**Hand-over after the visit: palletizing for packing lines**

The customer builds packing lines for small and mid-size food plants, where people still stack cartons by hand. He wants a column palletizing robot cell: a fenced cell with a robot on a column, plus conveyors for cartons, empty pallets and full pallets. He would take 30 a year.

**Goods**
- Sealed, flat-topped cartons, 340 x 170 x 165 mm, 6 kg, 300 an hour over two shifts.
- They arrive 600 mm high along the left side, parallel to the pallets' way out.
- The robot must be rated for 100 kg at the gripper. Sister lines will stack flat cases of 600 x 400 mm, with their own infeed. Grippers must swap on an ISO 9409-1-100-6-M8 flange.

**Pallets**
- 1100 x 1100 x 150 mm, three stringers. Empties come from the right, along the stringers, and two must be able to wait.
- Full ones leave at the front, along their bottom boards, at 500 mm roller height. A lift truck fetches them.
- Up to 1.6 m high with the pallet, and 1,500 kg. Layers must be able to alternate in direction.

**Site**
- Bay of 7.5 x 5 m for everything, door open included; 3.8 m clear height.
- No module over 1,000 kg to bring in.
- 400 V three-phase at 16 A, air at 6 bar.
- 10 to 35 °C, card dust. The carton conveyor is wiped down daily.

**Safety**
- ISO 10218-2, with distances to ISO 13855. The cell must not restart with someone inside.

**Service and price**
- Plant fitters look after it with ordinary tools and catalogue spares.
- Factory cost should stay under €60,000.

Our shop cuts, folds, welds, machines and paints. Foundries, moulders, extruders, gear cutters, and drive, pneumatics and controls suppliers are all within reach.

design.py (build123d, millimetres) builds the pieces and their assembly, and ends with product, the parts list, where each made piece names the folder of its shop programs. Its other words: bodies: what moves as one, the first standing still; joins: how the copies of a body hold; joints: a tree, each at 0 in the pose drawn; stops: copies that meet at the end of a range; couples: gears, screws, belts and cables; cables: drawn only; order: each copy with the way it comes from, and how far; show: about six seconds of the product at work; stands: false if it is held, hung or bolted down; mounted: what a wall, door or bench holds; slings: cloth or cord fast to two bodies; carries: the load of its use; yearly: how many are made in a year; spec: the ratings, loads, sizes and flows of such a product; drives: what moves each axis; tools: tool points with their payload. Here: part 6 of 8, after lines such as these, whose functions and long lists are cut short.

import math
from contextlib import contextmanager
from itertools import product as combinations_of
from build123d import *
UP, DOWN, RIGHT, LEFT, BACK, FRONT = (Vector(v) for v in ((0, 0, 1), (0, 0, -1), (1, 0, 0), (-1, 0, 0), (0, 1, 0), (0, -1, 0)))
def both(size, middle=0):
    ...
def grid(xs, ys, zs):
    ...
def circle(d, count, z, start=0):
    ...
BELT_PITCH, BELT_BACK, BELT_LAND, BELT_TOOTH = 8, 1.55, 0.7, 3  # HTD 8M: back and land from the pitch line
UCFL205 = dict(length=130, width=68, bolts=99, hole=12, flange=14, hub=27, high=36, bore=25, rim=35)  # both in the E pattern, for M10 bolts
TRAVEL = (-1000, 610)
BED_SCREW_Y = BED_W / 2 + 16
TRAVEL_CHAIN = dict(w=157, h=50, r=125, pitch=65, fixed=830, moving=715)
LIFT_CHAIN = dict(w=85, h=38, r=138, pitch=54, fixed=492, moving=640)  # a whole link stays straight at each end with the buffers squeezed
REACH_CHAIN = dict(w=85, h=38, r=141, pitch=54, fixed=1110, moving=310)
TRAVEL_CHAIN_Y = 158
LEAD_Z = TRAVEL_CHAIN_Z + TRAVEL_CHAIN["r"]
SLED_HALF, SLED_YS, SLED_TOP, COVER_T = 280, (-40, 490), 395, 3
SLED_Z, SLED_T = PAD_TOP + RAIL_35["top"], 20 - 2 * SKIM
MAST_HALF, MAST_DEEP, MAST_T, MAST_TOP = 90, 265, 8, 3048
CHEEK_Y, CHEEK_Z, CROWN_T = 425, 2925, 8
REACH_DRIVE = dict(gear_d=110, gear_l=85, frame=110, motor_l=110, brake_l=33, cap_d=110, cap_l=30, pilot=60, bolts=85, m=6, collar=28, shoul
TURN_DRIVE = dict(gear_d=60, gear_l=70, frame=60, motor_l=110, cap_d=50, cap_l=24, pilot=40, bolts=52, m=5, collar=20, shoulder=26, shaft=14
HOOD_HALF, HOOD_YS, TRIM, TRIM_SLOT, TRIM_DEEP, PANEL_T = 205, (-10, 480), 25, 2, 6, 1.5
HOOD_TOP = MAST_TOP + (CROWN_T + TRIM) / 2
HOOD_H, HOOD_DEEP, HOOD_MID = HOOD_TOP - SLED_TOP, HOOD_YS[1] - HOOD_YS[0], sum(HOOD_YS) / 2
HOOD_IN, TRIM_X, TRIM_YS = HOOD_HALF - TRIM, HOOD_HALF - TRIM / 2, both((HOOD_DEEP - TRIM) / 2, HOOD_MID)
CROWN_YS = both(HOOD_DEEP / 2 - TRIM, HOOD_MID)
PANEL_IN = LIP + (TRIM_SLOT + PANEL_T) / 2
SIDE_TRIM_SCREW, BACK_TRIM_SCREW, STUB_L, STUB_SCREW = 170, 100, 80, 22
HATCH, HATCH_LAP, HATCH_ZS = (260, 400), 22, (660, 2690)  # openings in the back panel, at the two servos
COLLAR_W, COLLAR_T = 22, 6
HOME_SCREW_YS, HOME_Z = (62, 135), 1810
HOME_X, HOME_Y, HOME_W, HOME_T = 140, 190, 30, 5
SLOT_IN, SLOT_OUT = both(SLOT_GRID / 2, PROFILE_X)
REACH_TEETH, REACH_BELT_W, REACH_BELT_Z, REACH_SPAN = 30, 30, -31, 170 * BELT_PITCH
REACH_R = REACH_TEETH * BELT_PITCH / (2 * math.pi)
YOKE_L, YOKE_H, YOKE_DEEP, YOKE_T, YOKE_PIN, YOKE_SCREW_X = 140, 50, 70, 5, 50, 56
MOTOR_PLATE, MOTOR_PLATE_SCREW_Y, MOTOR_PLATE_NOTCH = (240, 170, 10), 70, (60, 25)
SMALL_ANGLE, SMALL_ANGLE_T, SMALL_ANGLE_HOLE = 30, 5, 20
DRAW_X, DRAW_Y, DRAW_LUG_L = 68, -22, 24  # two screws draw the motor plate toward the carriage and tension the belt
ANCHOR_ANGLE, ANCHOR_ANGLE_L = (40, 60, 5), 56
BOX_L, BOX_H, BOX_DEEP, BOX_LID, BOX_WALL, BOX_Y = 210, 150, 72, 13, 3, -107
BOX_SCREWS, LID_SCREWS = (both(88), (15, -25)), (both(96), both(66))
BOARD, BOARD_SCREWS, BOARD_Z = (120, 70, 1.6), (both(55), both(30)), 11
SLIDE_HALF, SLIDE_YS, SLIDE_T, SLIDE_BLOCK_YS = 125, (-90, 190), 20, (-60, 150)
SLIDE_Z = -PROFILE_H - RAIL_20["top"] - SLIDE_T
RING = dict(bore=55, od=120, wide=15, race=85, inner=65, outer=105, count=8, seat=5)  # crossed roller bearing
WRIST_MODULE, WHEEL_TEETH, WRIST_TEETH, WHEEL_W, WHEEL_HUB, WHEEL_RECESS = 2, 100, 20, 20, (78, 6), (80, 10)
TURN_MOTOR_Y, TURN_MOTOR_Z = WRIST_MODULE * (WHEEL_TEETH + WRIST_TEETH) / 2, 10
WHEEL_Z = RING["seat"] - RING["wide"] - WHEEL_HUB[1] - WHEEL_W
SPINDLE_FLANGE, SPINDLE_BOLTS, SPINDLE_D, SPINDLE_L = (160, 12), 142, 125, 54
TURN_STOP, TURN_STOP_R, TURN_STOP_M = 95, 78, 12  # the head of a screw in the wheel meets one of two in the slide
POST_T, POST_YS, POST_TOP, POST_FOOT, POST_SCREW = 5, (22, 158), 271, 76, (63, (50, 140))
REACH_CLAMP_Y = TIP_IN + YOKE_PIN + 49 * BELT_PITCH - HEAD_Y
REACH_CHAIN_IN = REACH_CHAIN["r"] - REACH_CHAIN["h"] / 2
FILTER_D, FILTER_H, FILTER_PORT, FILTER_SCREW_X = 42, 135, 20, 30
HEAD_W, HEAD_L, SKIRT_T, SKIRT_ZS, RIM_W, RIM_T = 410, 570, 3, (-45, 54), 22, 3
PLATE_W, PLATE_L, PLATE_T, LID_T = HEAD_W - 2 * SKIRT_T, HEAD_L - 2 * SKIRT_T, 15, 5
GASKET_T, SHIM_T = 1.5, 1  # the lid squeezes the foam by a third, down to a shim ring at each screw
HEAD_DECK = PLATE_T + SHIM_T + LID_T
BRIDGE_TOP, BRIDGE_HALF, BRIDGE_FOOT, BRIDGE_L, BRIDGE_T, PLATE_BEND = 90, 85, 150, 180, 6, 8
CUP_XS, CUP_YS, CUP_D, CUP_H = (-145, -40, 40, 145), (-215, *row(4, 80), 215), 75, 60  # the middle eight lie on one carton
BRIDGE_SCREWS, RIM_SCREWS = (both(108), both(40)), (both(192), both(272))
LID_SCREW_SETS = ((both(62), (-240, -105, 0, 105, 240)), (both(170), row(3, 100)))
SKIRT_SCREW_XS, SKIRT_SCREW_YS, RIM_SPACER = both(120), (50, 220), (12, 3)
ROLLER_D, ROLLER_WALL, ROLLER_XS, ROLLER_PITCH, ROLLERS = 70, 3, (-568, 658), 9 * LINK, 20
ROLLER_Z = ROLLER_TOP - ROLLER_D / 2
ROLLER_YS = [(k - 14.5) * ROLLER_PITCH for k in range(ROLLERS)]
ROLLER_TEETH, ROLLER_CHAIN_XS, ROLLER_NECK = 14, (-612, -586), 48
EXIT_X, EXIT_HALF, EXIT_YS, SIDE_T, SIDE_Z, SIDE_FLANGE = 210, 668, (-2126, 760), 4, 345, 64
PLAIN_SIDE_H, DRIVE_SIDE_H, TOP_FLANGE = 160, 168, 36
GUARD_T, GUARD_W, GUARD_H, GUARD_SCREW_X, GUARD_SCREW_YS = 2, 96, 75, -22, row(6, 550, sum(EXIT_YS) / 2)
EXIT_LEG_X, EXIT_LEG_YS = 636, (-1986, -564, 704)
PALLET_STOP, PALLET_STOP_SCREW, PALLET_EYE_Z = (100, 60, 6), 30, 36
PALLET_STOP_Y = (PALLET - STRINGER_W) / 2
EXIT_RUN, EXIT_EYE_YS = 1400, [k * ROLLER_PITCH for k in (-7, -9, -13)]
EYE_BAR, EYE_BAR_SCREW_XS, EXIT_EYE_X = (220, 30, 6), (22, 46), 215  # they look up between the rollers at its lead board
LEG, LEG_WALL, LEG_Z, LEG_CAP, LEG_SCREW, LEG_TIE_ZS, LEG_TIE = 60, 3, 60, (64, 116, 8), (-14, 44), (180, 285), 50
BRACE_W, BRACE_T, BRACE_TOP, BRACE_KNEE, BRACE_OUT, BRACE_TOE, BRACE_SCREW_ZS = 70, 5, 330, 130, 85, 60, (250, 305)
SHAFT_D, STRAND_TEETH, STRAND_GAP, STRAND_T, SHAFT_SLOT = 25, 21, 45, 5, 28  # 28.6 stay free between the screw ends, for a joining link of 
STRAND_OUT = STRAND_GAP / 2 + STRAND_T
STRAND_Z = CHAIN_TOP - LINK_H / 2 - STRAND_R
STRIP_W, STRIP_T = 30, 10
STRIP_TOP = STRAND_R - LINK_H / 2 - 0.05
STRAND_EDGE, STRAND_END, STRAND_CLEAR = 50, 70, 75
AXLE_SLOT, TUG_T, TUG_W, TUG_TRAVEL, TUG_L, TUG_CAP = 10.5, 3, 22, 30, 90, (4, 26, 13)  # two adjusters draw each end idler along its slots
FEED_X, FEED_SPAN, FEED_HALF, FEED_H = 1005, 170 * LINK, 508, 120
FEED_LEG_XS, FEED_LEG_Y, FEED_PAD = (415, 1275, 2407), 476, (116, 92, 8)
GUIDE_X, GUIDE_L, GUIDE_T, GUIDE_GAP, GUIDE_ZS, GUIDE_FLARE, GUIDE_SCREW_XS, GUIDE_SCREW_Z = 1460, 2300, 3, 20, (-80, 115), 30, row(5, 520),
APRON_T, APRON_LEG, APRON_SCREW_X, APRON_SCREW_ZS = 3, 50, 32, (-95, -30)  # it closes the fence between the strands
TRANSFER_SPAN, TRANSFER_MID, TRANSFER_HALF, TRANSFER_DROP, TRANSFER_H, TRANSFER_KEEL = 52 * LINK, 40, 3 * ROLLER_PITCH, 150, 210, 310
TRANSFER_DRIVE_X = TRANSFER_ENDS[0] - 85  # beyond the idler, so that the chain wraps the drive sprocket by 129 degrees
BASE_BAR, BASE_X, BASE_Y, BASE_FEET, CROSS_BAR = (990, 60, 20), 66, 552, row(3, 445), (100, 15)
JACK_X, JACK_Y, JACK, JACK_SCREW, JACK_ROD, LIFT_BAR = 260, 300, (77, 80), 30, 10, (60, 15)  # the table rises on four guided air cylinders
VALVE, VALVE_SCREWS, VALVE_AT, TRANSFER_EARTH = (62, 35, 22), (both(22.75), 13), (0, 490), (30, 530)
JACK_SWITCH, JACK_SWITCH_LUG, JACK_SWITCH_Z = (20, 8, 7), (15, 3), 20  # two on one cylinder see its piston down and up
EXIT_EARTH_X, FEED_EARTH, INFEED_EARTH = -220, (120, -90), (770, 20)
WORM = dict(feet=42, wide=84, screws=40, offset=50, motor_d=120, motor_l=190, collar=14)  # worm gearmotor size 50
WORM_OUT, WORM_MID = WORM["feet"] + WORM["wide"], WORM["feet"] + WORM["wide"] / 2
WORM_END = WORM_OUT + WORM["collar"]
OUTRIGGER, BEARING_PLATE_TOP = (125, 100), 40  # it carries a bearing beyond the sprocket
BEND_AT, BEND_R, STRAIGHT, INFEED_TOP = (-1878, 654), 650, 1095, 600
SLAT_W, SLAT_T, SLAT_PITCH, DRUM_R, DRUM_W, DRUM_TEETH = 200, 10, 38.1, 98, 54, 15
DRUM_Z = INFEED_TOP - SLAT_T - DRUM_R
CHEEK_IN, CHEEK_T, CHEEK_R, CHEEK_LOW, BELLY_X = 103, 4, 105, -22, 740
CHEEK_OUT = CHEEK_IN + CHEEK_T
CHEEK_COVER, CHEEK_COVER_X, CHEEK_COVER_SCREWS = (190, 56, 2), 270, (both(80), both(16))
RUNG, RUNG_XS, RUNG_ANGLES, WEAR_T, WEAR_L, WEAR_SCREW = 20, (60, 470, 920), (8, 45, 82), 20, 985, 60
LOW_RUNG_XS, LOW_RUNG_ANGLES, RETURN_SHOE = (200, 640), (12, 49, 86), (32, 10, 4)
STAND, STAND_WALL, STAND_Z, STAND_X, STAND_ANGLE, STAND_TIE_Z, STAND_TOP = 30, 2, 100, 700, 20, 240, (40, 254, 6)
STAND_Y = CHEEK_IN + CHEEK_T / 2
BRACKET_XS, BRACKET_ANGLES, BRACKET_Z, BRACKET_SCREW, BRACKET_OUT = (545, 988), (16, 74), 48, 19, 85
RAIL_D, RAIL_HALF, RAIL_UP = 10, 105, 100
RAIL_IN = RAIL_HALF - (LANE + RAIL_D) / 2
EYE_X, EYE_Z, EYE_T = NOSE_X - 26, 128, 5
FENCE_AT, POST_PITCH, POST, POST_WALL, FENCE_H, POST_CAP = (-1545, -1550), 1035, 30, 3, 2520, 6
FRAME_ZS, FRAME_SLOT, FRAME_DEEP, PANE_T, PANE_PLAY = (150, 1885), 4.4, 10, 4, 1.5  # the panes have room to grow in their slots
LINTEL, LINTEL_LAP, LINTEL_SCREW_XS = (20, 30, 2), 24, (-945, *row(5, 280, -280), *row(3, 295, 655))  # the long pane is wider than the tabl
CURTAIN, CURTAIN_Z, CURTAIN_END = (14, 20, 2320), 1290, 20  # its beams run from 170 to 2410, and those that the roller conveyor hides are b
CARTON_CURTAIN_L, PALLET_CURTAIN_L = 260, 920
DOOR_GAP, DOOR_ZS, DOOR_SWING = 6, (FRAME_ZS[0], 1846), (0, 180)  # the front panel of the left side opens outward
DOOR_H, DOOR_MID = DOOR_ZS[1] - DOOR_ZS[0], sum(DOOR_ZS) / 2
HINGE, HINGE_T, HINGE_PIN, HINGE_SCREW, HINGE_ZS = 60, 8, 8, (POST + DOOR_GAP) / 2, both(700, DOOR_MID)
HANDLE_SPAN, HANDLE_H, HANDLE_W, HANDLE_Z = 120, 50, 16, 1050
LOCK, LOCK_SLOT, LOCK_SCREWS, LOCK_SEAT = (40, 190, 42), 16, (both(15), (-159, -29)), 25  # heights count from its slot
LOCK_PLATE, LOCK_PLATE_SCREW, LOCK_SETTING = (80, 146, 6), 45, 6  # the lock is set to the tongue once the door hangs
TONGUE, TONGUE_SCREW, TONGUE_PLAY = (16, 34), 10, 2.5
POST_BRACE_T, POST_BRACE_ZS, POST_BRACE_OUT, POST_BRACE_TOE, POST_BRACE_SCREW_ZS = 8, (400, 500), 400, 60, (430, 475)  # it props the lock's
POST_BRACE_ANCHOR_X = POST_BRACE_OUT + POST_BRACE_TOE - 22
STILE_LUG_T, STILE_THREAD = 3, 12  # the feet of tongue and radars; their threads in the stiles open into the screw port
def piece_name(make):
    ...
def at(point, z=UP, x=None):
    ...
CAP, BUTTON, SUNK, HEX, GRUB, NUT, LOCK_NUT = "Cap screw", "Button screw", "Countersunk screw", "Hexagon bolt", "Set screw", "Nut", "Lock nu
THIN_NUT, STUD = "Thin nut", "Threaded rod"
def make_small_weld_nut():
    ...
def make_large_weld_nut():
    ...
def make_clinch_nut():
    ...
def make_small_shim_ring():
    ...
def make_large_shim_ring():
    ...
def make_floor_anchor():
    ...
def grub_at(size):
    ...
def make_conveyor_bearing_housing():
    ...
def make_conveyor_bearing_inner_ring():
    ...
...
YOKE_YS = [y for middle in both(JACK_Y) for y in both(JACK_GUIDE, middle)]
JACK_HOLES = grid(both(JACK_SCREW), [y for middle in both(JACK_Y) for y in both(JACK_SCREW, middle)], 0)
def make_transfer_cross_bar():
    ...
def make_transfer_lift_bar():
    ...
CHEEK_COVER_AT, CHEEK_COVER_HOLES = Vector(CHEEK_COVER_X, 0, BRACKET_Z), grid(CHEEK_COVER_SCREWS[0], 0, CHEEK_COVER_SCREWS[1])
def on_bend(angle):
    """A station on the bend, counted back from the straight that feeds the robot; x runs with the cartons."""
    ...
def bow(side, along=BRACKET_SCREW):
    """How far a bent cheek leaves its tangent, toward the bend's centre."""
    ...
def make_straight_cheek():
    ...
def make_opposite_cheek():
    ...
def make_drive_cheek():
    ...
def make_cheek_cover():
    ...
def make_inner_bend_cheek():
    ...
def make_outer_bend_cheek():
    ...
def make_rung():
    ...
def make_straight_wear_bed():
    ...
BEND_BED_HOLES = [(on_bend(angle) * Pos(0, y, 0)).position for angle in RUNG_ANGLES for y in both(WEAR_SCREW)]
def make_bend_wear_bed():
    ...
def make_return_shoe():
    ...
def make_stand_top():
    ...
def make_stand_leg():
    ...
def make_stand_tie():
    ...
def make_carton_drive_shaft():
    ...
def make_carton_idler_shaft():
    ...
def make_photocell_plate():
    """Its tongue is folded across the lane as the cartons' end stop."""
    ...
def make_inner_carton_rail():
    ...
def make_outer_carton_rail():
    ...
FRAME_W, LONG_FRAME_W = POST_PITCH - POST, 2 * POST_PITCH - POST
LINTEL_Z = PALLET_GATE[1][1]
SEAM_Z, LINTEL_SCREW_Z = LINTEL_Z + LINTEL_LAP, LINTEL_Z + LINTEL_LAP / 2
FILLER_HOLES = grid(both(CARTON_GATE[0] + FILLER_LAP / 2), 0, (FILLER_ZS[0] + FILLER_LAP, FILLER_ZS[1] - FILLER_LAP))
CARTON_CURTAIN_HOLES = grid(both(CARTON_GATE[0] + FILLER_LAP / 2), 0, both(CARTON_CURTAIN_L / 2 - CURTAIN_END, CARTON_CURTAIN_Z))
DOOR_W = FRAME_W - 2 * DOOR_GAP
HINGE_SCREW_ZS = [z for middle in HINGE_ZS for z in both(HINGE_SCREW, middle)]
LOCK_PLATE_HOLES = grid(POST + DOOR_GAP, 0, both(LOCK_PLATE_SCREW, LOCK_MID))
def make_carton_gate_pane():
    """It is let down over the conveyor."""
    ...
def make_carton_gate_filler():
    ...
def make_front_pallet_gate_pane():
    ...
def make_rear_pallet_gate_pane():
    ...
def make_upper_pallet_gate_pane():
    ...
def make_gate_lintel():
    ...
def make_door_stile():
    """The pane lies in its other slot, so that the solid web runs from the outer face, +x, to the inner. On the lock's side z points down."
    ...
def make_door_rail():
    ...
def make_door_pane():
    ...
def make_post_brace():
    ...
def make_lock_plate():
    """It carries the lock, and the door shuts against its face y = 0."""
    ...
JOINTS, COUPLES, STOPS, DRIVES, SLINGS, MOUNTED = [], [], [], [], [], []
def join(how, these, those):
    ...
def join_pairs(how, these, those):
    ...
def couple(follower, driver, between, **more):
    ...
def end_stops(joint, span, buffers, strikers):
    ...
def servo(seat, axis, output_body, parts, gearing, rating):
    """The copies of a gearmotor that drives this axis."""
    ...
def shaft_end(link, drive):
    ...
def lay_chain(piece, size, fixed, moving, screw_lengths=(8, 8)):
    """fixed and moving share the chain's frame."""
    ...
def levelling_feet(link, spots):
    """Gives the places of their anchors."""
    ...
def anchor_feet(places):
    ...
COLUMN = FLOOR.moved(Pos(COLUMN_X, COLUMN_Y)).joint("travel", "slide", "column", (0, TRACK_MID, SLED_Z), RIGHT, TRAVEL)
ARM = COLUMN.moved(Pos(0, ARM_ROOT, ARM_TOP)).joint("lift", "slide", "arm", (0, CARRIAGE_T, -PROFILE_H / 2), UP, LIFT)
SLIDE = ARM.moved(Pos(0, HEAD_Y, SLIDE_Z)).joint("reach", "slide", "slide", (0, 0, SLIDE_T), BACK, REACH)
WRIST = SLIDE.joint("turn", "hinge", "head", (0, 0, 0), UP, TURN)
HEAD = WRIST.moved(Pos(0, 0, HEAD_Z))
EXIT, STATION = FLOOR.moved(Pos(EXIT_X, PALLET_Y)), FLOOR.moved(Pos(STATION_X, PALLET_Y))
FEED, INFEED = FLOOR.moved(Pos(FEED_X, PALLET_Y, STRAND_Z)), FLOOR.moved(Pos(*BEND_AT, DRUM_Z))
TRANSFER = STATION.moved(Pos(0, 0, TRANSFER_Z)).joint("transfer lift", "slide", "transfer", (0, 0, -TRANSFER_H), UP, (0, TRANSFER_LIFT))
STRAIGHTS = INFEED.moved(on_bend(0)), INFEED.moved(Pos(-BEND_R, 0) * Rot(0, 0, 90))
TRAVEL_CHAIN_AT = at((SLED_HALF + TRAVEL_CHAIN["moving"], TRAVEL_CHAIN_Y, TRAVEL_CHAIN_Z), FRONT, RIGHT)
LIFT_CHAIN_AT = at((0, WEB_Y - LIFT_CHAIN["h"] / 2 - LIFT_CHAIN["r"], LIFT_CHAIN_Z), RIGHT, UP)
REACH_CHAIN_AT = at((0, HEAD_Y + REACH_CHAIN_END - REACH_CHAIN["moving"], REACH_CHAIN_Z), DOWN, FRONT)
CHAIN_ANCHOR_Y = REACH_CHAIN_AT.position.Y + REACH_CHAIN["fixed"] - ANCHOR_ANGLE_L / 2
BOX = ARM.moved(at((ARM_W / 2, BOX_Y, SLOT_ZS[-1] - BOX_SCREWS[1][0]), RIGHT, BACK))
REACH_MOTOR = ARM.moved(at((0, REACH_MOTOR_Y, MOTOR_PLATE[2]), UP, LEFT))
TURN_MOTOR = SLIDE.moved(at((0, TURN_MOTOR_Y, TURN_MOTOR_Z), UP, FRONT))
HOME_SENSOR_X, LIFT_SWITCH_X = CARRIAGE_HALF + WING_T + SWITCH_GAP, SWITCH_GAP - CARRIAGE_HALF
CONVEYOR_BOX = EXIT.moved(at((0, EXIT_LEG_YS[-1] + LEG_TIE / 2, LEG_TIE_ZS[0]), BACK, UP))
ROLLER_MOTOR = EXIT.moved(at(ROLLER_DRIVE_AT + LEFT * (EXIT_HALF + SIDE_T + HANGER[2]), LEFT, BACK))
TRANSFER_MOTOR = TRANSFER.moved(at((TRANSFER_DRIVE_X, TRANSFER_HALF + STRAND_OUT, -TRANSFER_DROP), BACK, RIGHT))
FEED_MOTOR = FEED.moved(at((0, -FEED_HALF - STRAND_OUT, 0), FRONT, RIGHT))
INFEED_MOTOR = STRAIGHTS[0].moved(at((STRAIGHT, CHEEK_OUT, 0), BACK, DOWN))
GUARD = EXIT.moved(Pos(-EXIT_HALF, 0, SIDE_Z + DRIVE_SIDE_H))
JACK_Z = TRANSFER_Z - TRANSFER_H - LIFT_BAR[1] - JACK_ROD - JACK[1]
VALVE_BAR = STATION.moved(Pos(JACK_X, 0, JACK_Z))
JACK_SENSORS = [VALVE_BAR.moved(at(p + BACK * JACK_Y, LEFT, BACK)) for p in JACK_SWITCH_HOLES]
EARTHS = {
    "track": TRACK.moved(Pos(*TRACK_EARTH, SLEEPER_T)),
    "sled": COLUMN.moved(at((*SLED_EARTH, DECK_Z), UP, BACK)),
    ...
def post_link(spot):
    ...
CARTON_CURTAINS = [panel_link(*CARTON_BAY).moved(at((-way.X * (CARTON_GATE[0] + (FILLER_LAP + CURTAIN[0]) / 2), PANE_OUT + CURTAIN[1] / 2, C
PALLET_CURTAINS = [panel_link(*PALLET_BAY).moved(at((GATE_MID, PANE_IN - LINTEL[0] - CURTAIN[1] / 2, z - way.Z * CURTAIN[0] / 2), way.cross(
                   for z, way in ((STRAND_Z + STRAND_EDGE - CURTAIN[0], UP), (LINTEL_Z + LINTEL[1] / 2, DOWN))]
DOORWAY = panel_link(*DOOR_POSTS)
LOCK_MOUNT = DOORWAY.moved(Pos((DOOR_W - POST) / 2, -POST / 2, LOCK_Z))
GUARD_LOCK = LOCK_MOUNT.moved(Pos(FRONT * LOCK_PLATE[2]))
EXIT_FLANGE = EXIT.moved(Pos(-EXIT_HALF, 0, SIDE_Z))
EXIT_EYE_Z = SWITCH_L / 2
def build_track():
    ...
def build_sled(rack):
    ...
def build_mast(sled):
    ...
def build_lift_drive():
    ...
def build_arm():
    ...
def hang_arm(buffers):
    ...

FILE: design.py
def build_reach_drive(yoke, plate):
    output = REACH_MOTOR.moved(Rot(0, 0, -90)).spindle("reach pulley")
    lugs = [ARM.moved(at((x, DRAW_Y, MOTOR_PLATE[2]), UP, LEFT)) for x in both(DRAW_X)]
    with ARM.bench("reach drive"):
        plate.put(make_reach_motor_plate)
        parts = make_reach_gearbox, make_reach_output_shaft, make_reach_motor_stator, make_reach_motor_rotor, make_reach_brake, make_reach_encoder
        plate.step(servo(REACH_MOTOR, "reach", output, parts, REACH_DRIVE["ratio"], dict(rated=590, peak=1770, speed=1200, brake=True)))
        plate.screws(BUTTON, 6, 20, face_holes(REACH_DRIVE), DOWN)
        pulley = output.put(make_reach_pulley, (0, 0, REACH_BELT_Z - MOTOR_PLATE[2]), DOWN)
        shaft_end(output, REACH_DRIVE)
        for lug in lugs:
            lug.put(make_tension_lug)
            lug.screws(BUTTON, 6, 16, [(0, SMALL_ANGLE_HOLE, SMALL_ANGLE_T)], UP)
    hub = yoke.moved(at((0, YOKE_PIN, 0), UP, BACK))
    idler = yoke.step(hub.spindle("reach idler").add(make_reach_idler) + hub.add(make_reach_idler_bearing), BACK, 80)
    belt = hub.put(make_reach_belt, in_place="wound")[0]  # it is endless, so it lies round the idler before the bolt closes the yoke
    hub.screws(BUTTON, 10, 65, [UP * YOKE_H / 2], UP)
    hub.nuts(LOCK_NUT, 10, [DOWN * YOKE_H / 2], DOWN, then=[BACK * 60])
    for lug in lugs:
        lug.screws(CAP, 6, 40, [(0, SMALL_ANGLE_T, SMALL_ANGLE_HOLE)], BACK)
    plate.screws(CAP, 8, 20, MOTOR_PLATE_HOLES, UP)  # tightened once the draw screws have tensioned the belt
    couple("reach idler", "reach pulley", (idler, pulley), belt=belt)
    return pulley, belt


def build_wrist(pulley, belt):
    output = TURN_MOTOR.moved(Rot(0, 0, 180 / WRIST_TEETH)).spindle("wrist pinion")
    parts = make_turn_gearbox, make_turn_output_shaft, make_turn_motor_stator, make_turn_motor_rotor, make_turn_encoder
    SLIDE.step(servo(TURN_MOTOR, "turn", output, parts, TURN_DRIVE["ratio"], dict(rated=55, peak=165, speed=180)), UP, 260)
    SLIDE.screws(CAP, 5, 20, TURN_DRIVE_HOLES, DOWN)
    pinion = output.put(make_wrist_pinion, (0, 0, -TURN_DRIVE["shoulder"] - TURN_DRIVE["seat"]), DOWN)
    shaft_end(output, TURN_DRIVE)
    ring = UP * (RING["seat"] - RING["wide"])
    SLIDE.step(SLIDE.add(make_wrist_bearing_outer_ring, ring) + WRIST.add(make_wrist_bearing_inner_ring, ring), DOWN)
    SLIDE.screws(CAP, 5, 20, circle(RING["outer"], RING["count"], ring.Z + RING_SINK), DOWN)
    SLIDE.screws(CAP, TURN_STOP_M, 16, TURN_STOP_HOLES, DOWN)
    floor = WHEEL_Z + WHEEL_RECESS[1]
    with WRIST.bench("wrist wheel", DOWN, 300):
        wheel = WRIST.put(make_wrist_wheel, UP * WHEEL_Z)
        join("glue", WRIST.put(make_hose_tube, UP * floor), wheel)
        WRIST.screws(CAP, TURN_STOP_M, 16, [TURN_DOG + UP * (WHEEL_Z + WHEEL_W)], UP)
    WRIST.screws(CAP, 5, 30, circle(RING["inner"], RING["count"], floor), DOWN)
    WRIST.put(make_tool_flange, UP * WHEEL_Z, DOWN)
    WRIST.screws(CAP, 8, 30, [p + UP * (WHEEL_Z - SPINDLE_FLANGE[1]) for p in SPINDLE_HOLES], DOWN)
    couple("wrist pinion", "turn", (pinion, wheel), ratio=-WHEEL_TEETH / WRIST_TEETH)

    SLIDE.put(make_slide_post, travel=220)
    SLIDE.screws(CAP, 8, 20, grid(*POST_SCREW, SLIDE_T + POST_T), UP)
    clamp = SLIDE.put(make_reach_belt_clamp, at((REACH_R - BELT_LAND, REACH_CLAMP_Y, REACH_BELT_Z - SLIDE_Z), LEFT, FRONT), LEFT, 3.5, then=[FRONT * 70, UP * 120])
    SLIDE.screws(CAP, 5, 20, POST_CLAMP_HOLES, RIGHT)
    couple("reach pulley", "reach", (pulley, clamp), ratio=math.degrees(1 / REACH_R), belt=belt)
    SLIDE.put(make_air_filter, (0, TURN_MOTOR_Y, POST_TOP))
    SLIDE.screws(BUTTON, 5, 10, grid(both(FILTER_SCREW_X), TURN_MOTOR_Y, POST_TOP + 5), UP)


def build_head():
    with HEAD.bench("head bridge", DOWN):
        bridge = HEAD.put(make_head_bridge)
        join("press", HEAD.put(make_head_spigot, UP * BRIDGE_TOP, DOWN) + HEAD.put(make_dowel_pin, TOOL_PIN_AT + UP * (BRIDGE_TOP - BRIDGE_T)), bridge)
    HEAD.screws(CAP, 8, 20, [p + UP * (BRIDGE_TOP - BRIDGE_T) for p in TOOL_HOLES], DOWN)
    deck = HEAD.moved(Pos(0, 0, HEAD_DECK))
    with HEAD.bench("vacuum head", DOWN):
        HEAD.put(make_vacuum_plate)
        HEAD.put(make_vacuum_gasket, UP * PLATE_T)
        HEAD.put(make_small_shim_ring, [p + UP * PLATE_T for p in HEAD_M5_HOLES])
        HEAD.put(make_large_shim_ring, grid(*BRIDGE_SCREWS, PLATE_T))
        HEAD.put(make_vacuum_lid, UP * (PLATE_T + SHIM_T))
        deck.screws(CAP, 5, 20, [p for p in LID_HOLES if p.Y or abs(p.X) > BRIDGE_FOOT], UP)
        deck.put(make_head_distributor)
        deck.screws(CAP, 5, 20, grid(LID_SCREW_SETS[0][0], 0, 4), UP)
        deck.put(make_ejector, EJECTOR_PORTS)  # each seals on the lid with the O-ring that it is sold with
        deck.screws(CAP, 5, 25, [p + UP * 8 for p in EJECTOR_HOLES], UP)
        for turn in (0, 180):
            half = HEAD.moved(Rot(0, 0, turn))
            half.put(make_head_skirt, way=BACK, travel=HEAD_L / 2)
            half.screws(BUTTON, 5, 12, grid(SKIRT_SCREW_XS, HEAD_L / 2, PLATE_T / 2), BACK)
            for way in (LEFT, RIGHT):
                half.screws(BUTTON, 5, 12, grid(way.X * HEAD_W / 2, SKIRT_SCREW_YS, PLATE_T / 2), way)
        deck.put(make_rim_spacer, grid(*RIM_SCREWS, 0))
        HEAD.put(make_head_rim, UP * SKIRT_ZS[1])
        HEAD.screws(CAP, 5, 55, grid(*RIM_SCREWS, SKIRT_ZS[1] + RIM_T), UP)
    HEAD.screws(CAP, 8, 40, grid(*BRIDGE_SCREWS, 0), DOWN)
    for x, way in zip(BRIDGE_SCREWS[0], (LEFT, RIGHT)):
        deck.nuts(LOCK_NUT, 8, grid(x, BRIDGE_SCREWS[1], BRIDGE_T), UP, then=[UP * 35, way * HEAD_W])
    for spot in grid(CUP_XS, CUP_YS, 0):
        HEAD.step(HEAD.add(make_cup_fitting, spot) + HEAD.add(make_suction_cup, spot), DOWN, 15)


def wire_arm():
    anchor = ARM.moved(at((REACH_CHAIN_IN, CHAIN_ANCHOR_Y, 0), UP, BACK))
    anchor.put(make_chain_anchor)
    anchor.screws(CAP, 8, 16, [(0, REACH_CHAIN_IN - SLOT_IN, ANCHOR_ANGLE[2])], UP)
    lay_chain(make_reach_cable_chain, REACH_CHAIN, ARM.moved(REACH_CHAIN_AT), ARM.moved(REACH_CHAIN_AT).on("slide"))
    lay_chain(make_lift_cable_chain, LIFT_CHAIN, COLUMN.moved(LIFT_CHAIN_AT), COLUMN.moved(LIFT_CHAIN_AT).on("arm"))
    BOX.put(make_junction_box)
    BOX.screws(CAP, 8, 14, grid(*BOX_SCREWS, BOX_WALL), UP)
    BOX.put(make_distribution_board, UP * BOARD_Z, travel=80)
    BOX.screws(CAP, 3, 8, grid(*BOARD_SCREWS, BOARD_Z + BOARD[2]), UP)
    for seat, way in GLAND_SEATS:
        BOX.put(make_cable_gland, at(seat, way), way, 15)
    BOX.put(make_junction_box_lid, UP * BOX_DEEP)
    BOX.screws(CAP, 4, 16, grid(*LID_SCREWS, BOX_DEEP + BOX_LID - 5), UP)


def close_column(buffers):
    cover, ends = COLUMN.moved(Pos(0, 0, SLED_Z)), []
    for name, way, make_half, make_end in (("left", LEFT, make_left_sled_cover, make_left_cover_end), ("right", RIGHT, make_right_sled_cover, make_right_cover_end)):
        with cover.bench(name + " sled cover", way, SLED_HALF):
            half = cover.put(make_half)
            end = cover.put(make_end, way * (SLED_END + COVER_T / 2), way)
            join("weld", end, half)
            if way is RIGHT:
                join("weld", COLUMN.put(make_chain_shelf, (SLED_HALF, TRAVEL_CHAIN_Y, LEAD_Z - TRAVEL_CHAIN["h"] / 2), RIGHT), end)
            cleats = [at(p, UP, way) for p in grid(way.X * HOOD_IN, both(SIDE_TRIM_SCREW, HOOD_MID), COVER_H)] + [at((way.X * BACK_TRIM_SCREW, CROWN_YS[1], COVER_H), UP, BACK)]
            join("weld", cover.put(make_hood_cleat, cleats), half)
        ends += end
    for y, way in zip(SLED_YS, (FRONT, BACK)):
        COLUMN.screws(BUTTON, 6, 12, grid(COVER_XS, y, SLED_MID_Z), way)
    end_stops("travel", TRAVEL, buffers, ends)
    lay_chain(make_travel_cable_chain, TRAVEL_CHAIN, COLUMN.moved(TRAVEL_CHAIN_AT).on("frame"), COLUMN.moved(TRAVEL_CHAIN_AT), (12, 8))

    low, high = SLED_TOP + TRIM / 2, HOOD_TOP - TRIM / 2

    def facing(point, x, y):
        return at(point, x.cross(y), x)

    def hood_side(name, way, make_panel):
        x = way.X * TRIM_X
        with COLUMN.bench(name, way):
            COLUMN.put(make_hood_side_trim, facing((x, HOOD_MID, low), way, DOWN))
            COLUMN.put(make_panel, at((way.X * (HOOD_HALF - PANEL_IN), HOOD_MID, PANEL_Z), UP, way))
            COLUMN.put(make_hood_side_trim, facing((x, HOOD_MID, high), way, UP))
            for y, out in zip(TRIM_YS, (FRONT, BACK)):
                post = COLUMN.put(make_hood_post, facing((x, y, (low + high) / 2), out, way), out)
                COLUMN.screws(BUTTON, 6, 40, grid(x, y + out.Y * TRIM / 2, (low, high)), out)
                join("press", COLUMN.put(make_trim_cap, (x, y, HOOD_TOP)), post)
            if way is RIGHT:
                COLUMN.put(make_home_sensor_bracket, (HOOD_HALF - PANEL_IN, 0, HOME_Z), LEFT)
                COLUMN.screws(BUTTON, 5, 8, grid(HOOD_HALF - PANEL_IN + PANEL_T, HOME_SCREW_YS, HOME_Z), RIGHT)
                COLUMN.sensor(make_proximity_sensor, (HOME_SENSOR_X, HOME_Y, HOME_Z), LEFT, HOME_X - HOME_T - HOME_SENSOR_X, LEFT)
        COLUMN.screws(BUTTON, 5, 35, grid(way.X * HOOD_HALF, both(SIDE_TRIM_SCREW, HOOD_MID), (low, high)), way)

    COLUMN.put(make_hood_back_trim, facing((0, TRIM_YS[1], low), BACK, DOWN))
    COLUMN.screws(BUTTON, 5, 35, grid(both(BACK_TRIM_SCREW), HOOD_YS[1], low), BACK)
    back = COLUMN.moved(at((0, HOOD_YS[1] - PANEL_IN, 0), UP, BACK))
    hatch_holes = [p + UP * z for z in HATCH_ZS for p in HATCH_HOLES]
    with back.bench("hood back", UP, 60):
        panel = back.put(make_back_hood_panel, UP * PANEL_Z)
        join("press", back.put(make_clinch_nut, [at(p, LEFT) for p in hatch_holes], LEFT), panel)
    COLUMN.put(make_hood_back_trim, facing((0, TRIM_YS[1], high), BACK, UP))
    COLUMN.screws(BUTTON, 5, 35, grid(both(BACK_TRIM_SCREW), HOOD_YS[1], high), BACK)
    back.put(make_service_hatch, grid(PANEL_T, 0, HATCH_ZS), RIGHT)
    back.screws(BUTTON, 5, 6, [p + RIGHT * 2 * PANEL_T for p in hatch_holes], RIGHT)
    hood_side("left hood side", LEFT, make_left_hood_panel)
    hood_side("right hood side", RIGHT, make_right_hood_panel)
    COLUMN.put(make_hood_front_trim, [facing((x, TRIM_YS[0], high), FRONT, UP) for x in both(STUB_X)], FRONT)
    COLUMN.screws(BUTTON, 5, 35, grid([x for middle in both(STUB_X) for x in both(STUB_SCREW, middle)], HOOD_YS[0], high), FRONT)
    top = COLUMN.moved(Pos(0, 0, MAST_TOP + CROWN_T))
    top.put(make_hood_cap)
    top.screws(BUTTON, 5, 8, [p + UP * PANEL_T for p in CAP_HOLES], UP)
    top.put(make_hood_collar, UP * PANEL_T)
    top.screws(BUTTON, 5, 16, [p + UP * (PANEL_T + COLLAR_T) for p in COLLAR_HOLES], UP)


def build_robot():
    rack, track_buffers = build_track()
    lift_buffers = build_mast(build_sled(rack))
    build_lift_drive()
    with ARM.bench("arm frame", FRONT):
        yoke, plate = build_arm()
    hang_arm(lift_buffers)
    build_wrist(*build_reach_drive(yoke, plate))
    build_head()
    wire_arm()
    close_column(track_buffers)


def leg_frame(link, name, make_leg, make_tie, half, top):
    """Two legs, apart along x."""
    with link.bench(name, UP, 600):
        sides = [at(way * half, UP, way) for way in (LEFT, RIGHT)]
        legs = link.put(make_leg, [side * Pos(0, 0, LEG_Z) for side in sides])
        join("weld", link.put(make_tie, grid(0, 0, LEG_TIE_ZS), BACK), legs)
        join_pairs("weld", link.put(make_leg_cap, [side * Pos(0, 0, top) for side in sides]), legs)
        join_pairs("press", link.put(make_leg_insert, grid(both(half), 0, LEG_Z), DOWN), legs)
        feet = levelling_feet(link, grid(both(half), 0, 0))
    anchor_feet(feet)
    return [link.moved(side * Pos(0, 0, top + LEG_CAP[2])) for side in sides]

def gearmotor(seat, sleeve, washers=False):
    """It is pushed onto the shaft; sleeve is the shaft's link, on the motor's seat and with its keyway along x."""
    unit = seat.step(seat.add(make_conveyor_gearmotor) + sleeve.add(make_worm_wheel_sleeve), UP, WORM_END - WORM["feet"] + 2)
    seat.screws(CAP, 8, 140, seat.washers(8, worm_holes(WORM_OUT), UP) if washers else worm_holes(WORM_OUT), UP)
    DRIVES.append({"joint": sleeve.body, "by": unit, "rated": 47, "peak": 94, "speed": 336})


def flange_bearing(seat, shaft, way):
    seat.step(seat.add(make_conveyor_bearing_housing) + seat.on(shaft).add(make_conveyor_bearing_inner_ring), way, 260)
    seat.on(shaft).set_screw(grub_at(UCFL205), SHAFT_D)
    return seat


def flange_bearings(link, shaft, half):
    """Two units that face each other, on a shaft along z."""
    return [flange_bearing(link.moved(at(way * half, -way, RIGHT)), shaft, DOWN) for way in (DOWN, UP)]


def weld_strand(link, name, make_plate, make_tube, middle, out, shaft, outer_bolts):
    """out points away from the other strand. The nuts are projection-welded inside the plates before these go onto the tube."""
    tube, plates = link.put(make_tube, (middle, 0, STRIP_TOP - STRIP_T - STRAND_GAP / 2)), []
    for side, way, make_weld_nut, bolts in (("inner", -out, make_large_weld_nut, bearing_bolts(shaft[0], 0, shaft[1])), ("outer", out, make_small_weld_nut, outer_bolts)):
        with link.bench(f"{name} {side} plate", way):
            plates += link.put(make_plate, way * (STRAND_GAP + STRAND_T) / 2)
            if bolts:
                join("weld", link.put(make_weld_nut, [at(p + way * STRAND_GAP / 2, -way) for p in bolts], -way), plates[-1:])
    join("weld", plates, tube)
    return plates


def fit_strands(link, name, pieces, loop, half, middle, span, motor):
    """Wear strips, drive shaft, idlers, chains and gearmotor of a two-strand conveyor."""
    make_tube, make_strip, make_shaft, make_chain = pieces
    phases = chain_path(loop, STRAND_TEETH)[1]
    side = Vector(*motor.way(UP))
    for k, y in enumerate(both(half), 1):
        top = link.moved(Pos(middle, y, STRIP_TOP))
        top.rivet_nuts(5, [p + DOWN * STRIP_T for p in strip_screws(span)], UP, [f"{piece_name(make_tube)}-{k}"])
        top.put(make_strip)
        top.screws(SUNK, 5, 20, strip_screws(span), UP)
    centre, gap = (loop[0][0], 0, loop[0][1]), RIGHT.rotate(Axis.Y, -phases[0])
    shaft = link.moved(at(centre, side, gap)).spindle(name + " shaft")
    with link.bench(name + " shaft", UP if link is FEED else DOWN, 130):
        shaft.put(make_shaft)
        seats = flange_bearings(link.moved(at(centre, side, RIGHT)), shaft.body, half - STRAND_OUT)
        sprockets = {}
        for way in (DOWN, UP):
            shaft.keys(SHAFT_D, way.Z * half)
            sprockets[way.Z * side.Y > 0] = shaft.put(make_drive_sprocket, way * half, way, 200)
            shaft.set_screw(SPROCKET_GRUB + way * half, SHAFT_D)
        shaft.keys(SHAFT_D, half + STRAND_OUT + WORM_MID)
    for seat in seats:
        seat.screws(CAP, 10, 30, seat.washers(10, bearing_bolts(0, 0, UCFL205["flange"]), UP), UP)
    sleeve = shaft.moved(Pos(0, 0, half + STRAND_OUT))
    gearmotor(motor, sleeve, washers=True)
    sleeve.set_screw(WORM_GRUB, SHAFT_D)
    chains = []
    for y, strand_name in zip(both(half), ("front", "rear")):
        plane, idlers = link.moved(at((0, y, 0), FRONT, RIGHT)), []
        for k, (spot, phase) in enumerate(zip(loop[1:], phases[1:]), 1):
            hub = plane.moved(Location(spot, phase))
            wheel = hub.spindle(f"{name} {strand_name} idler {k}")
            tugs = [plane.moved(at(Vector(spot) + way * STRAND_GAP / 2, way, RIGHT)) for way in (DOWN, UP) if k == 1]
            for tug in tugs:
                tug.put(make_chain_adjuster, way=RIGHT, travel=TUG_L)
            idlers.append((wheel.body, link.step(wheel.add(make_idler_sprocket) + hub.add(make_end_idler_bearing if tugs else make_idler_sprocket_bearing), UP, 120)))
            out = DOWN if y > 0 else UP
            hub.screws(BUTTON, 10, 60, [out * STRAND_OUT], out)
            hub.nuts(THIN_NUT, 10, [out * -STRAND_OUT], -out)
            for tug in tugs:
                tug.put(make_adjuster_cap, (STRAND_END, 0, STRAND_T / 2), RIGHT)
                tug.nuts(LOCK_NUT, 8, [(STRAND_END + TUG_CAP[0], 0, STRAND_T / 2)], RIGHT, then=[RIGHT * 10])
        chains += plane.put(make_chain, in_place="wound")
        for body, idler in idlers:
            couple(body, shaft.body, (idler, sprockets[y > 0]), belt=chains[-1])
    return chains


def build_transfer():
    with STATION.bench("transfer base"):
        bars = STATION.put(make_transfer_base_bar, grid(BASE_X, both(BASE_Y), JACK_Z - CROSS_BAR[1]))
        join("weld", STATION.put(make_transfer_cross_bar, grid(both(JACK_X), 0, JACK_Z)), bars)
        feet = levelling_feet(STATION, grid([BASE_X + x for x in BASE_FEET], both(BASE_Y), 0))
    anchor_feet(feet)
    for spot in grid(both(JACK_X), both(JACK_Y), JACK_Z):
        jack = STATION.step(STATION.add(make_transfer_cylinder, spot) + STATION.on("transfer").add(make_transfer_piston, spot))
    STATION.screws(CAP, 6, 90, [p + Vector(x, 0, JACK_Z + JACK[1]) for x in both(JACK_X) for p in JACK_HOLES], UP)
    DRIVES.append({"joint": "transfer lift", "by": jack, "rated": 4 * 1870, "peak": 4 * 1870, "speed": 50})
    valve = VALVE_BAR.moved(VALVE_SEAT)
    valve.put(make_transfer_valve)  # at rest it drives the table down
    valve.screws(CAP, 4, 30, grid(*VALVE_SCREWS, VALVE[2]), UP)
    for sensor in JACK_SENSORS:
        sensor.put(make_cylinder_sensor)
        sensor.screws(CAP, 3, 8, [UP * JACK_SWITCH_LUG[1]], UP)
    EARTHS["transfer"].earth(10)
    with TRANSFER.bench("transfer table"):
        plates = []
        for name, out, bolts in (("front transfer strand", FRONT, []), ("rear transfer strand", BACK, gearmotor_bolts(TRANSFER_DRIVE_X, 0, -TRANSFER_DROP))):
            plates += weld_strand(TRANSFER.moved(Pos(out * TRANSFER_HALF)), name, make_transfer_plate, make_transfer_tube, TRANSFER_MID, out, TRANSFER_LOOP[0], bolts)
        join("weld", TRANSFER.put(make_transfer_lift_bar, grid(both(JACK_X), 0, -TRANSFER_H), DOWN), plates)
        pieces = make_transfer_tube, make_transfer_wear_strip, make_transfer_shaft, make_transfer_chain
        fit_strands(TRANSFER, "transfer", pieces, TRANSFER_LOOP, TRANSFER_HALF, TRANSFER_MID, TRANSFER_SPAN, TRANSFER_MOTOR)
    TRANSFER.screws(CAP, 10, 30, grid(both(JACK_X), YOKE_YS, -TRANSFER_H), UP)  # the eight guide rods keep the table level and take the chains' thrust


def build_roller_conveyor():
    caps = [leg_frame(EXIT.moved(Pos(0, y)), f"roller conveyor legs {k}", make_roller_conveyor_leg, make_roller_conveyor_tie, EXIT_LEG_X, LEG_TOPS[0]) for k, y in enumerate(EXIT_LEG_YS, 1)]
    for piece, x in zip((make_conveyor_drive_side, make_conveyor_plain_side), both(EXIT_HALF)):
        EXIT.put(piece, (x, 0, SIDE_Z))
    for cap in sum(caps, []):
        cap.screws(CAP, 8, 12, [p + UP * SIDE_T for p in LEG_CAP_HOLES], UP)
    EXIT_FLANGE.put(make_photocell_bar, grid(0, EXIT_EYE_YS, 0), DOWN)
    EXIT_FLANGE.screws(BUTTON, 6, 10, EYE_BAR_HOLES, UP)
    for face in grid(EXIT_EYE_X, EXIT_EYE_YS, EXIT_EYE_Z):
        EXIT_FLANGE.sensor(make_photocell, face, UP, EXIT_EYE_Z, UP)
    with EXIT_FLANGE.bench("chain tray", UP, DRIVE_SIDE_H):
        tray = EXIT_FLANGE.put(make_chain_tray)
        join("weld", EXIT_FLANGE.put(make_chain_tray_end, BACK * EXIT_YS[0], FRONT), tray)
    EXIT_FLANGE.screws(BUTTON, 5, 6, [p + RIGHT * GUARD_T for p in TRAY_HOLES], RIGHT)
    for k, way in enumerate((LEFT, RIGHT), 1):
        brace = EXIT.moved(at((way.X * (EXIT_LEG_X + LEG / 2), EXIT_LEG_YS[0], 0), UP, way))
        brace.rivet_nuts(6, grid(0, 0, BRACE_SCREW_ZS), RIGHT, [f"Roller conveyor leg-{k}"])
        brace.put(make_floor_brace, way=RIGHT)
        brace.screws(BUTTON, 6, 20, grid(BRACE_T, 0, BRACE_SCREW_ZS), RIGHT)
        MOUNTED.extend(brace.put(make_floor_anchor, RIGHT * BRACE_ANCHOR_X))
    CONVEYOR_BOX.rivet_nuts(6, grid(0, (*both(BED_SCREW_Y), EXIT_EARTH_X), 0), UP, ["Roller conveyor tie-5"])
    CONVEYOR_BOX.put(make_connector_box)
    CONVEYOR_BOX.screws(BUTTON, 6, 20, grid(0, both(BED_SCREW_Y), 6), UP)
    EARTHS["rollers"].earth(16)

    hanger = EXIT.moved(Pos(ROLLER_DRIVE_AT + LEFT * (EXIT_HALF + SIDE_T)))
    shaft = ROLLER_MOTOR.moved(Rot(0, 0, -90)).spindle("roller drive")
    with EXIT.bench("roller drive", DOWN, 100):
        plate, outrigger = hanger.put(make_gearmotor_hanger), hanger.put(make_hanger_outrigger, way=RIGHT)
        join("weld", outrigger, plate + hanger.put(make_bearing_plate, RIGHT * OUTRIGGER[0]))
        bearing = ROLLER_MOTOR.moved(at(UP * STUB_BEARING_Z, DOWN, LEFT))
        driver = shaft.body, shaft.add(make_roller_drive_sprocket, UP * STUB_SPROCKET_Z)
        hanger.step(driver[1], UP, 160)
        with shaft.bench("roller drive shaft", UP, 200):
            shaft.put(make_roller_drive_shaft)
            shaft.keys(SHAFT_D, (STUB_SPROCKET_Z, WORM_MID))
        shaft.set_screw(SPROCKET_GRUB + UP * STUB_SPROCKET_Z, SHAFT_D)
        flange_bearing(bearing, shaft.body, UP)
        bearing.screws(CAP, 10, 30, bearing.washers(10, bearing_bolts(0, 0, UCFL205["flange"]), UP), UP)
        gearmotor(ROLLER_MOTOR, shaft)
        shaft.set_screw(WORM_GRUB, SHAFT_D)
    hanger.screws(CAP, 8, 16, [p + RIGHT * SIDE_T for p in HANGER_HOLES], RIGHT)

    for k in reversed(range(ROLLERS)):
        axle = EXIT.moved(at((0, ROLLER_YS[k], ROLLER_Z), RIGHT, UP))
        roller = axle.spindle(f"roller {k + 1}")
        with EXIT.bench(roller.body):
            tube = roller.put(make_roller_tube, UP * ROLLER_XS[0])
            head = roller.put(make_roller_drive_head, UP * HEAD_X, DOWN)
            bearing = axle.step(roller.add(make_drive_head_outer_ring, UP * HEAD_X) + axle.add(make_drive_head_bearing, UP * HEAD_X), DOWN, HEAD_LONG)
            cap = axle.step(roller.add(make_roller_end_cap, UP * CAP_X) + axle.add(make_end_cap_bearing, UP * CAP_X), UP)
            join("weld", head, tube)
            join("press", bearing[:1], head)
            join("press", cap[:1], tube)
            axle.put(make_roller_axle, travel=2 * EXIT_HALF)
        for way in (DOWN, UP):
            axle.screws(BUTTON, 10, 20, [way * (EXIT_HALF + SIDE_T)], way)
        toward = BACK if k < ROLLERS - 1 else ROLLER_DRIVE_WAY
        chain = EXIT.put(make_roller_chain, at((ROLLER_CHAIN_XS[k % 2], ROLLER_YS[k], ROLLER_Z), RIGHT, toward), in_place="wound")
        couple(roller.body, driver[0], (head, driver[1]), belt=chain[0])
        driver = roller.body, head
    GUARD.rivet_nuts(6, GUARD_HOLES + STOP_SEAT_HOLES, UP, ["Conveyor drive side-1"])
    GUARD.put(make_chain_guard, travel=GUARD_H + 5)
    GUARD.screws(BUTTON, 6, 16, [p + UP * GUARD_T for p in GUARD_HOLES], UP)
    GUARD.put(make_pallet_stop, grid(0, both(PALLET_STOP_Y), GUARD_T))
    GUARD.screws(BUTTON, 6, 20, [p + UP * (GUARD_T + PALLET_STOP[2]) for p in STOP_SEAT_HOLES], UP)
    GUARD.sensor(make_photocell, (PALLET_STOP_X - 1, PALLET_STOP_Y, GUARD_T + PALLET_EYE_Z), RIGHT, PALLET_STOP[2] - 1, LEFT)


def build_chain_conveyor():
    caps = [leg_frame(FEED.moved(at((x, 0, -STRAND_Z), UP, BACK)), f"chain conveyor legs {k}", make_chain_conveyor_leg, make_chain_conveyor_tie, FEED_LEG_Y, LEG_TOPS[1])
            for k, x in enumerate(FEED_LEG_XS, 1)]
    for name, out, bolts, own in zip(("front strand", "rear strand"), (FRONT, BACK), (gearmotor_bolts(0, 0, 0), []), zip(*caps)):
        with FEED.bench(name):
            plates = weld_strand(FEED.moved(Pos(out * FEED_HALF)), name, make_strand_plate, make_strand_tube, FEED_SPAN / 2, out, FEED_LOOP[0], bolts + guide_bolts(0))
            join("weld", [cap.put(make_strand_pad, way=DOWN)[0] for cap in own], plates)
        for cap in own:
            cap.screws(CAP, 8, 16, [p + UP * FEED_PAD[2] for p in LEG_CAP_HOLES], UP)
    chains = fit_strands(FEED, "pallet feed", (make_strand_tube, make_strand_wear_strip, make_chain_conveyor_shaft, make_pallet_chain), FEED_LOOP, FEED_HALF, FEED_SPAN / 2, FEED_SPAN, FEED_MOTOR)
    join("rests", ["Pallet-2", "Pallet-3"], chains)
    for side in (-1, 1):
        guide = FEED.moved(at((GUIDE_X, side * (FEED_HALF + STRAND_OUT + GUIDE_GAP), 0), UP, RIGHT * side))
        guide.put(make_guide_spacer, [at(p, FRONT) for p in grid(GUIDE_SCREW_XS, 0, GUIDE_SCREW_Z)], BACK)
        guide.put(make_pallet_guide, way=BACK)
        guide.screws(BUTTON, 8, 40, grid(GUIDE_SCREW_XS, GUIDE_T, GUIDE_SCREW_Z), BACK)
    FEED.put(make_gate_apron, RIGHT * APRON_X, travel=200)
    for way in (FRONT, BACK):
        FEED.screws(BUTTON, 6, 10, grid(APRON_X + APRON_SCREW_X, way.Y * (FEED_HALF - STRAND_OUT - APRON_T), APRON_SCREW_ZS), -way)
    EARTHS["strands"].earth(8)


def build_carton_conveyor():
    def weld_across(link, piece, spots, way, cheeks):
        names = link.put(piece, spots, way, 130)
        join("weld", names, cheeks)  # TIG
        return names

    bed_z, low_z, stands, clips, rails = DRUM_R - WEAR_T, CHEEK_LOW + RUNG, [], [], {1: [], -1: []}
    with INFEED.bench("carton conveyor", UP, 800):
        bend = INFEED.put(make_inner_bend_cheek) + INFEED.put(make_outer_bend_cheek)
        for low_angle, angle in zip(LOW_RUNG_ANGLES, RUNG_ANGLES):
            weld_across(INFEED.moved(on_bend(low_angle)), make_rung, UP * low_z, DOWN, bend)
            weld_across(INFEED.moved(on_bend(angle)), make_rung, UP * bed_z, UP, bend)
        stands.append((INFEED.moved(on_bend(STAND_ANGLE)), bend))
        for straight, inward, make_inner, make_outer in zip(STRAIGHTS, (BACK, FRONT), (make_drive_cheek, make_straight_cheek), (make_straight_cheek, make_opposite_cheek)):
            cheeks = straight.put(make_inner, inward * STAND_Y, RIGHT) + straight.put(make_outer, inward * -STAND_Y, RIGHT)
            join_pairs("weld", cheeks, bend)
            weld_across(straight, make_rung, grid(LOW_RUNG_XS, 0, low_z), DOWN, cheeks)
            weld_across(straight, make_rung, grid(RUNG_XS, 0, bed_z), UP, cheeks)
            stands.append((straight.moved(Pos(STAND_X, 0)), cheeks))
        join("weld", STRAIGHTS[0].put(make_photocell_plate, travel=100), ["Drive cheek-1"])
        legs, feet = [], []
        for stand, cheeks in stands:
            top = weld_across(stand, make_stand_top, UP * CHEEK_LOW, DOWN, cheeks)
            legs.append(stand.put(make_stand_leg, grid(0, both(STAND_Y), STAND_Z - DRUM_Z), DOWN))
            join("weld", legs[-1], top + stand.put(make_stand_tie, UP * (STAND_TIE_Z - DRUM_Z), RIGHT))
        for (stand, _), own in zip(stands, legs):
            join_pairs("press", stand.put(make_stand_insert, grid(0, both(STAND_Y), STAND_Z - DRUM_Z), DOWN), own)
            feet += levelling_feet(stand, grid(0, both(STAND_Y), -DRUM_Z))
        for rung in [INFEED.moved(on_bend(angle)) for angle in LOW_RUNG_ANGLES] + [straight.moved(Pos(x, 0)) for straight in STRAIGHTS for x in LOW_RUNG_XS]:
            rung.put(make_return_shoe, UP * low_z, travel=130)
            rung.screws(SUNK, 5, 20, grid(0, both(WEAR_SCREW), low_z + RETURN_SHOE[1]), UP)
        INFEED.put(make_bend_wear_bed, UP * DRUM_R)
        INFEED.screws(SUNK, 5, 30, [p + UP * DRUM_R for p in BEND_BED_HOLES], UP)
        wheels = []
        for straight, name, make_shaft in zip(STRAIGHTS, ("carton drive", "carton idler"), (make_carton_drive_shaft, make_carton_idler_shaft)):
            straight.put(make_straight_wear_bed, UP * DRUM_R)
            straight.screws(SUNK, 5, 30, grid(RUNG_XS, both(WEAR_SCREW), DRUM_R), UP)
            axis = straight.moved(at((STRAIGHT, 0, 0), BACK, RIGHT))
            shaft = axis.spindle(name)
            with straight.bench(name, DOWN, 220):
                shaft.put(make_shaft)
                if straight is STRAIGHTS[0]:
                    shaft.keys(SHAFT_D, 0)
                wheels.append(shaft.put(make_carton_chain_wheel, way=DOWN, travel=170))
                for mouth in DRUM_GRUBS:
                    shaft.set_screw(mouth, SHAFT_D)
                seats = flange_bearings(axis, name, CHEEK_IN)
            for seat in seats:
                seat.screws(BUTTON, 10, 30, bearing_bolts(0, 0, -CHEEK_T), DOWN)
                seat.nuts(LOCK_NUT, 10, bearing_bolts(0, 0, UCFL205["flange"]), UP, then=[BACK * 400])
            if straight is STRAIGHTS[0]:
                sleeve = shaft.moved(Pos(0, 0, CHEEK_OUT))
                sleeve.keys(SHAFT_D, WORM_MID)
                gearmotor(INFEED_MOTOR, sleeve)
                for way in (LEFT, RIGHT):
                    INFEED_MOTOR.nuts(LOCK_NUT, 8, [p for p in worm_holes(-CHEEK_T) if p.dot(way) > 0], DOWN, then=[way * 400])
                sleeve.set_screw(WORM_GRUB, SHAFT_D)
        chain = INFEED.put(make_carton_chain, in_place="threaded")
        couple("carton idler", "carton drive", wheels[::-1], ratio=-1, belt=chain[0])
        for straight, out in combinations_of(STRAIGHTS, (FRONT, BACK)):
            cover = straight.moved(at(CHEEK_COVER_AT + out * CHEEK_OUT, UP, RIGHT * out.Y))
            cover.put(make_cheek_cover, way=BACK)
            cover.screws(BUTTON, 4, 6, [p + BACK * CHEEK_COVER[2] for p in CHEEK_COVER_HOLES], BACK)
        STRAIGHTS[0].sensor(make_photocell, (EYE_X, CHEEK_IN, EYE_Z), FRONT, CHEEK_T + EYE_T, BACK)
        EARTHS["cartons"].rivet_nuts(6, [(0, 0, 0)], UP, ["Drive cheek-1"])
        EARTHS["cartons"].earth(16)
        stations = [(straight.moved(Pos(x, 0) * Rot(0, 0, turn)), cheeks, inset) for straight, turn, inset, (_, cheeks) in zip(STRAIGHTS, (0, 180), (RAIL_IN, 0), stands[1:]) for x in BRACKET_XS]
        stations += [(INFEED.moved(on_bend(angle)), bend, 0) for angle in BRACKET_ANGLES]
        for (station, cheeks, inset), side in combinations_of(stations, (1, -1)):
            seat, bent = station.moved(at((0, side * CHEEK_OUT, BRACKET_Z), UP, RIGHT * side)), cheeks is bend
            foot = seat.moved(Pos(0, bow(side, BRACKET_SCREW + 9) if bent and side > 0 else 0))  # a flat foot on the hollow side of the bend
            clips.append(seat.moved(Pos(0, -inset)))
            seat.rivet_nuts(6, grid(both(BRACKET_SCREW), side * bow(side) if bent else 0, 0), BACK, [cheeks[side < 0]])
            rails[side] += seat.step(clips[-1].add(make_guide_clip) + clips[-1].add(make_guide_pin) + foot.add(make_guide_bracket), BACK, 30)[:1]
            foot.screws(BUTTON, 6, 25, grid(both(BRACKET_SCREW), 10, 0), BACK)
        for side, piece in ((1, make_inner_carton_rail), (-1, make_outer_carton_rail)):
            join("clamp", rails[side], INFEED.put(piece, UP * (BRACKET_Z + RAIL_UP)))
        for clip in clips:
            clip.put(make_guide_clip_jaw)
            clip.screws(BUTTON, 5, 20, [CLIP_SCREW + UP * 9], UP)
    anchor_feet(feet)
    return chain


def glaze_carton_gate(glass):
    """glass lies on the panes' inner face."""
    glass.put(make_carton_gate_pane, travel=FENCE_H)
    glass.put(make_carton_gate_filler, BACK * PANE_T, BACK, 20, then=[LEFT * 400])
    for bar in CARTON_CURTAINS:
        bar.put(make_carton_gate_curtain)
    for holes, t, length in ((FILLER_HOLES, PANE_T, 16), (CARTON_CURTAIN_HOLES, CURTAIN[1], 35)):
        glass.screws(BUTTON, 5, length, [p + BACK * (PANE_T + t) for p in holes], BACK)
        glass.nuts(LOCK_NUT, 5, holes, FRONT)


def glaze_pallet_gate(glass):
    glass.put(make_rear_pallet_gate_pane, way=RIGHT, travel=FRAME_DEEP + 3, then=[BACK * 60, LEFT * LONG_FRAME_W / 2])
    glass.put(make_front_pallet_gate_pane, way=RIGHT, travel=100)
    glass.put(make_upper_pallet_gate_pane, travel=FENCE_H)
    screws = grid(LINTEL_SCREW_XS, 0, LINTEL_SCREW_Z)
    with glass.bench("gate lintel", FRONT):
        lintel = glass.put(make_gate_lintel, (0, -LINTEL[0] / 2, LINTEL_Z + LINTEL[1] / 2))
        glass.rivet_nuts(5, screws, BACK, lintel)
    glass.screws(BUTTON, 5, 16, [p + BACK * PANE_T for p in screws], BACK)
    for bar, host in zip(PALLET_CURTAINS, (["Gate apron-1"], lintel)):
        holes = grid(CURTAIN[0] / 2, CURTAIN[1] / 2, both(PALLET_CURTAIN_L / 2 - CURTAIN_END))
        bar.rivet_nuts(5, holes, FRONT, host)
        bar.put(make_pallet_gate_curtain, way=FRONT)
        bar.screws(BUTTON, 5, 30, [p + FRONT * CURTAIN[1] for p in holes], FRONT)

def hang_door():
    """Shut, it stands in the plane of the fence."""
    jamb = DOORWAY.moved(Pos(-(DOOR_W + DOOR_GAP) / 2, POST / 2))
    heel = jamb.joint("door", "hinge", "door", (0, HINGE_T, HINGE_ZS[0]), UP, DOOR_SWING, holds_by="hand")
    door, edge = DOORWAY.on("door"), LOCK_MOUNT.on("door")
    grip = door.moved(Pos((DOOR_W - POST) / 2, POST / 2, HANDLE_Z))
    jamb.rivet_nuts(6, grid(-HINGE_SCREW, 0, HINGE_SCREW_ZS), BACK, ["Door post-1"])
    LOCK_MOUNT.rivet_nuts(6, LOCK_PLATE_HOLES, FRONT, ["Door post-2"])
    with DOORWAY.bench("service door", BACK):
        sheet = door.put(make_door_pane, BACK * PANE_IN)
        stiles = [door.put(make_door_stile, at((way.X * (DOOR_W - POST) / 2, 0, DOOR_MID), BACK.cross(way), BACK), way)[0] for way in (LEFT, RIGHT)]
        rails = []
        for z, way in zip(DOOR_ZS, (DOWN, UP)):
            rails += door.put(make_door_rail, at(UP * z - way * POST / 2, way.cross(BACK), way), way, 20)
            door.screws(BUTTON, 6, 45, grid(both((DOOR_W - POST) / 2), 0, z), way)
        join("rests", sheet, rails[:1])
        hinges = [jamb.step(jamb.add(make_fixed_hinge_leaf, UP * z) + heel.add(make_moving_hinge_leaf, UP * z), BACK) for z in HINGE_ZS]
        heel.screws(SUNK, 6, 50, grid(HINGE_SCREW, HINGE_T, HINGE_SCREW_ZS), BACK)
        heel.nuts(LOCK_NUT, 6, grid(HINGE_SCREW, -POST, HINGE_SCREW_ZS), FRONT)
        grip.put(make_door_handle, way=BACK)
        grip.screws(BUTTON, 6, 40, [p + FRONT * POST for p in HANDLE_HOLES], FRONT)
        edge.put(make_lock_tongue, way=FRONT)
        edge.put(make_safety_screw, [at(p, FRONT) for p in grid(0, -STILE_LUG_T, both(TONGUE_SCREW))], FRONT)
    jamb.screws(SUNK, 6, 20, grid(-HINGE_SCREW, HINGE_T, HINGE_SCREW_ZS), BACK)
    plate = LOCK_MOUNT.put(make_lock_plate, way=FRONT)
    LOCK_MOUNT.screws(BUTTON, 6, 20, [p + FRONT * LOCK_PLATE[2] for p in LOCK_PLATE_HOLES], FRONT)
    GUARD_LOCK.put(make_guard_lock, way=FRONT)
    GUARD_LOCK.screws(CAP, 5, 30, grid(LOCK_SCREWS[0], -LOCK_SEAT, LOCK_SCREWS[1]), FRONT)
    end_stops("door", DOOR_SWING, (plate[0], hinges[0][0]), (stiles[1], hinges[0][1]))
    brace = post_link((0, 1)).moved(Pos(POST / 2, 0))
    brace.rivet_nuts(6, grid(0, 0, POST_BRACE_SCREW_ZS), RIGHT, ["Door post-2"])
    brace.put(make_post_brace, way=RIGHT)
    brace.screws(BUTTON, 6, 20, grid(POST_BRACE_T, 0, POST_BRACE_SCREW_ZS), RIGHT)
    MOUNTED.extend(brace.put(make_floor_anchor, (POST_BRACE_ANCHOR_X, 0, POST_BRACE_T - BRACE_T)))
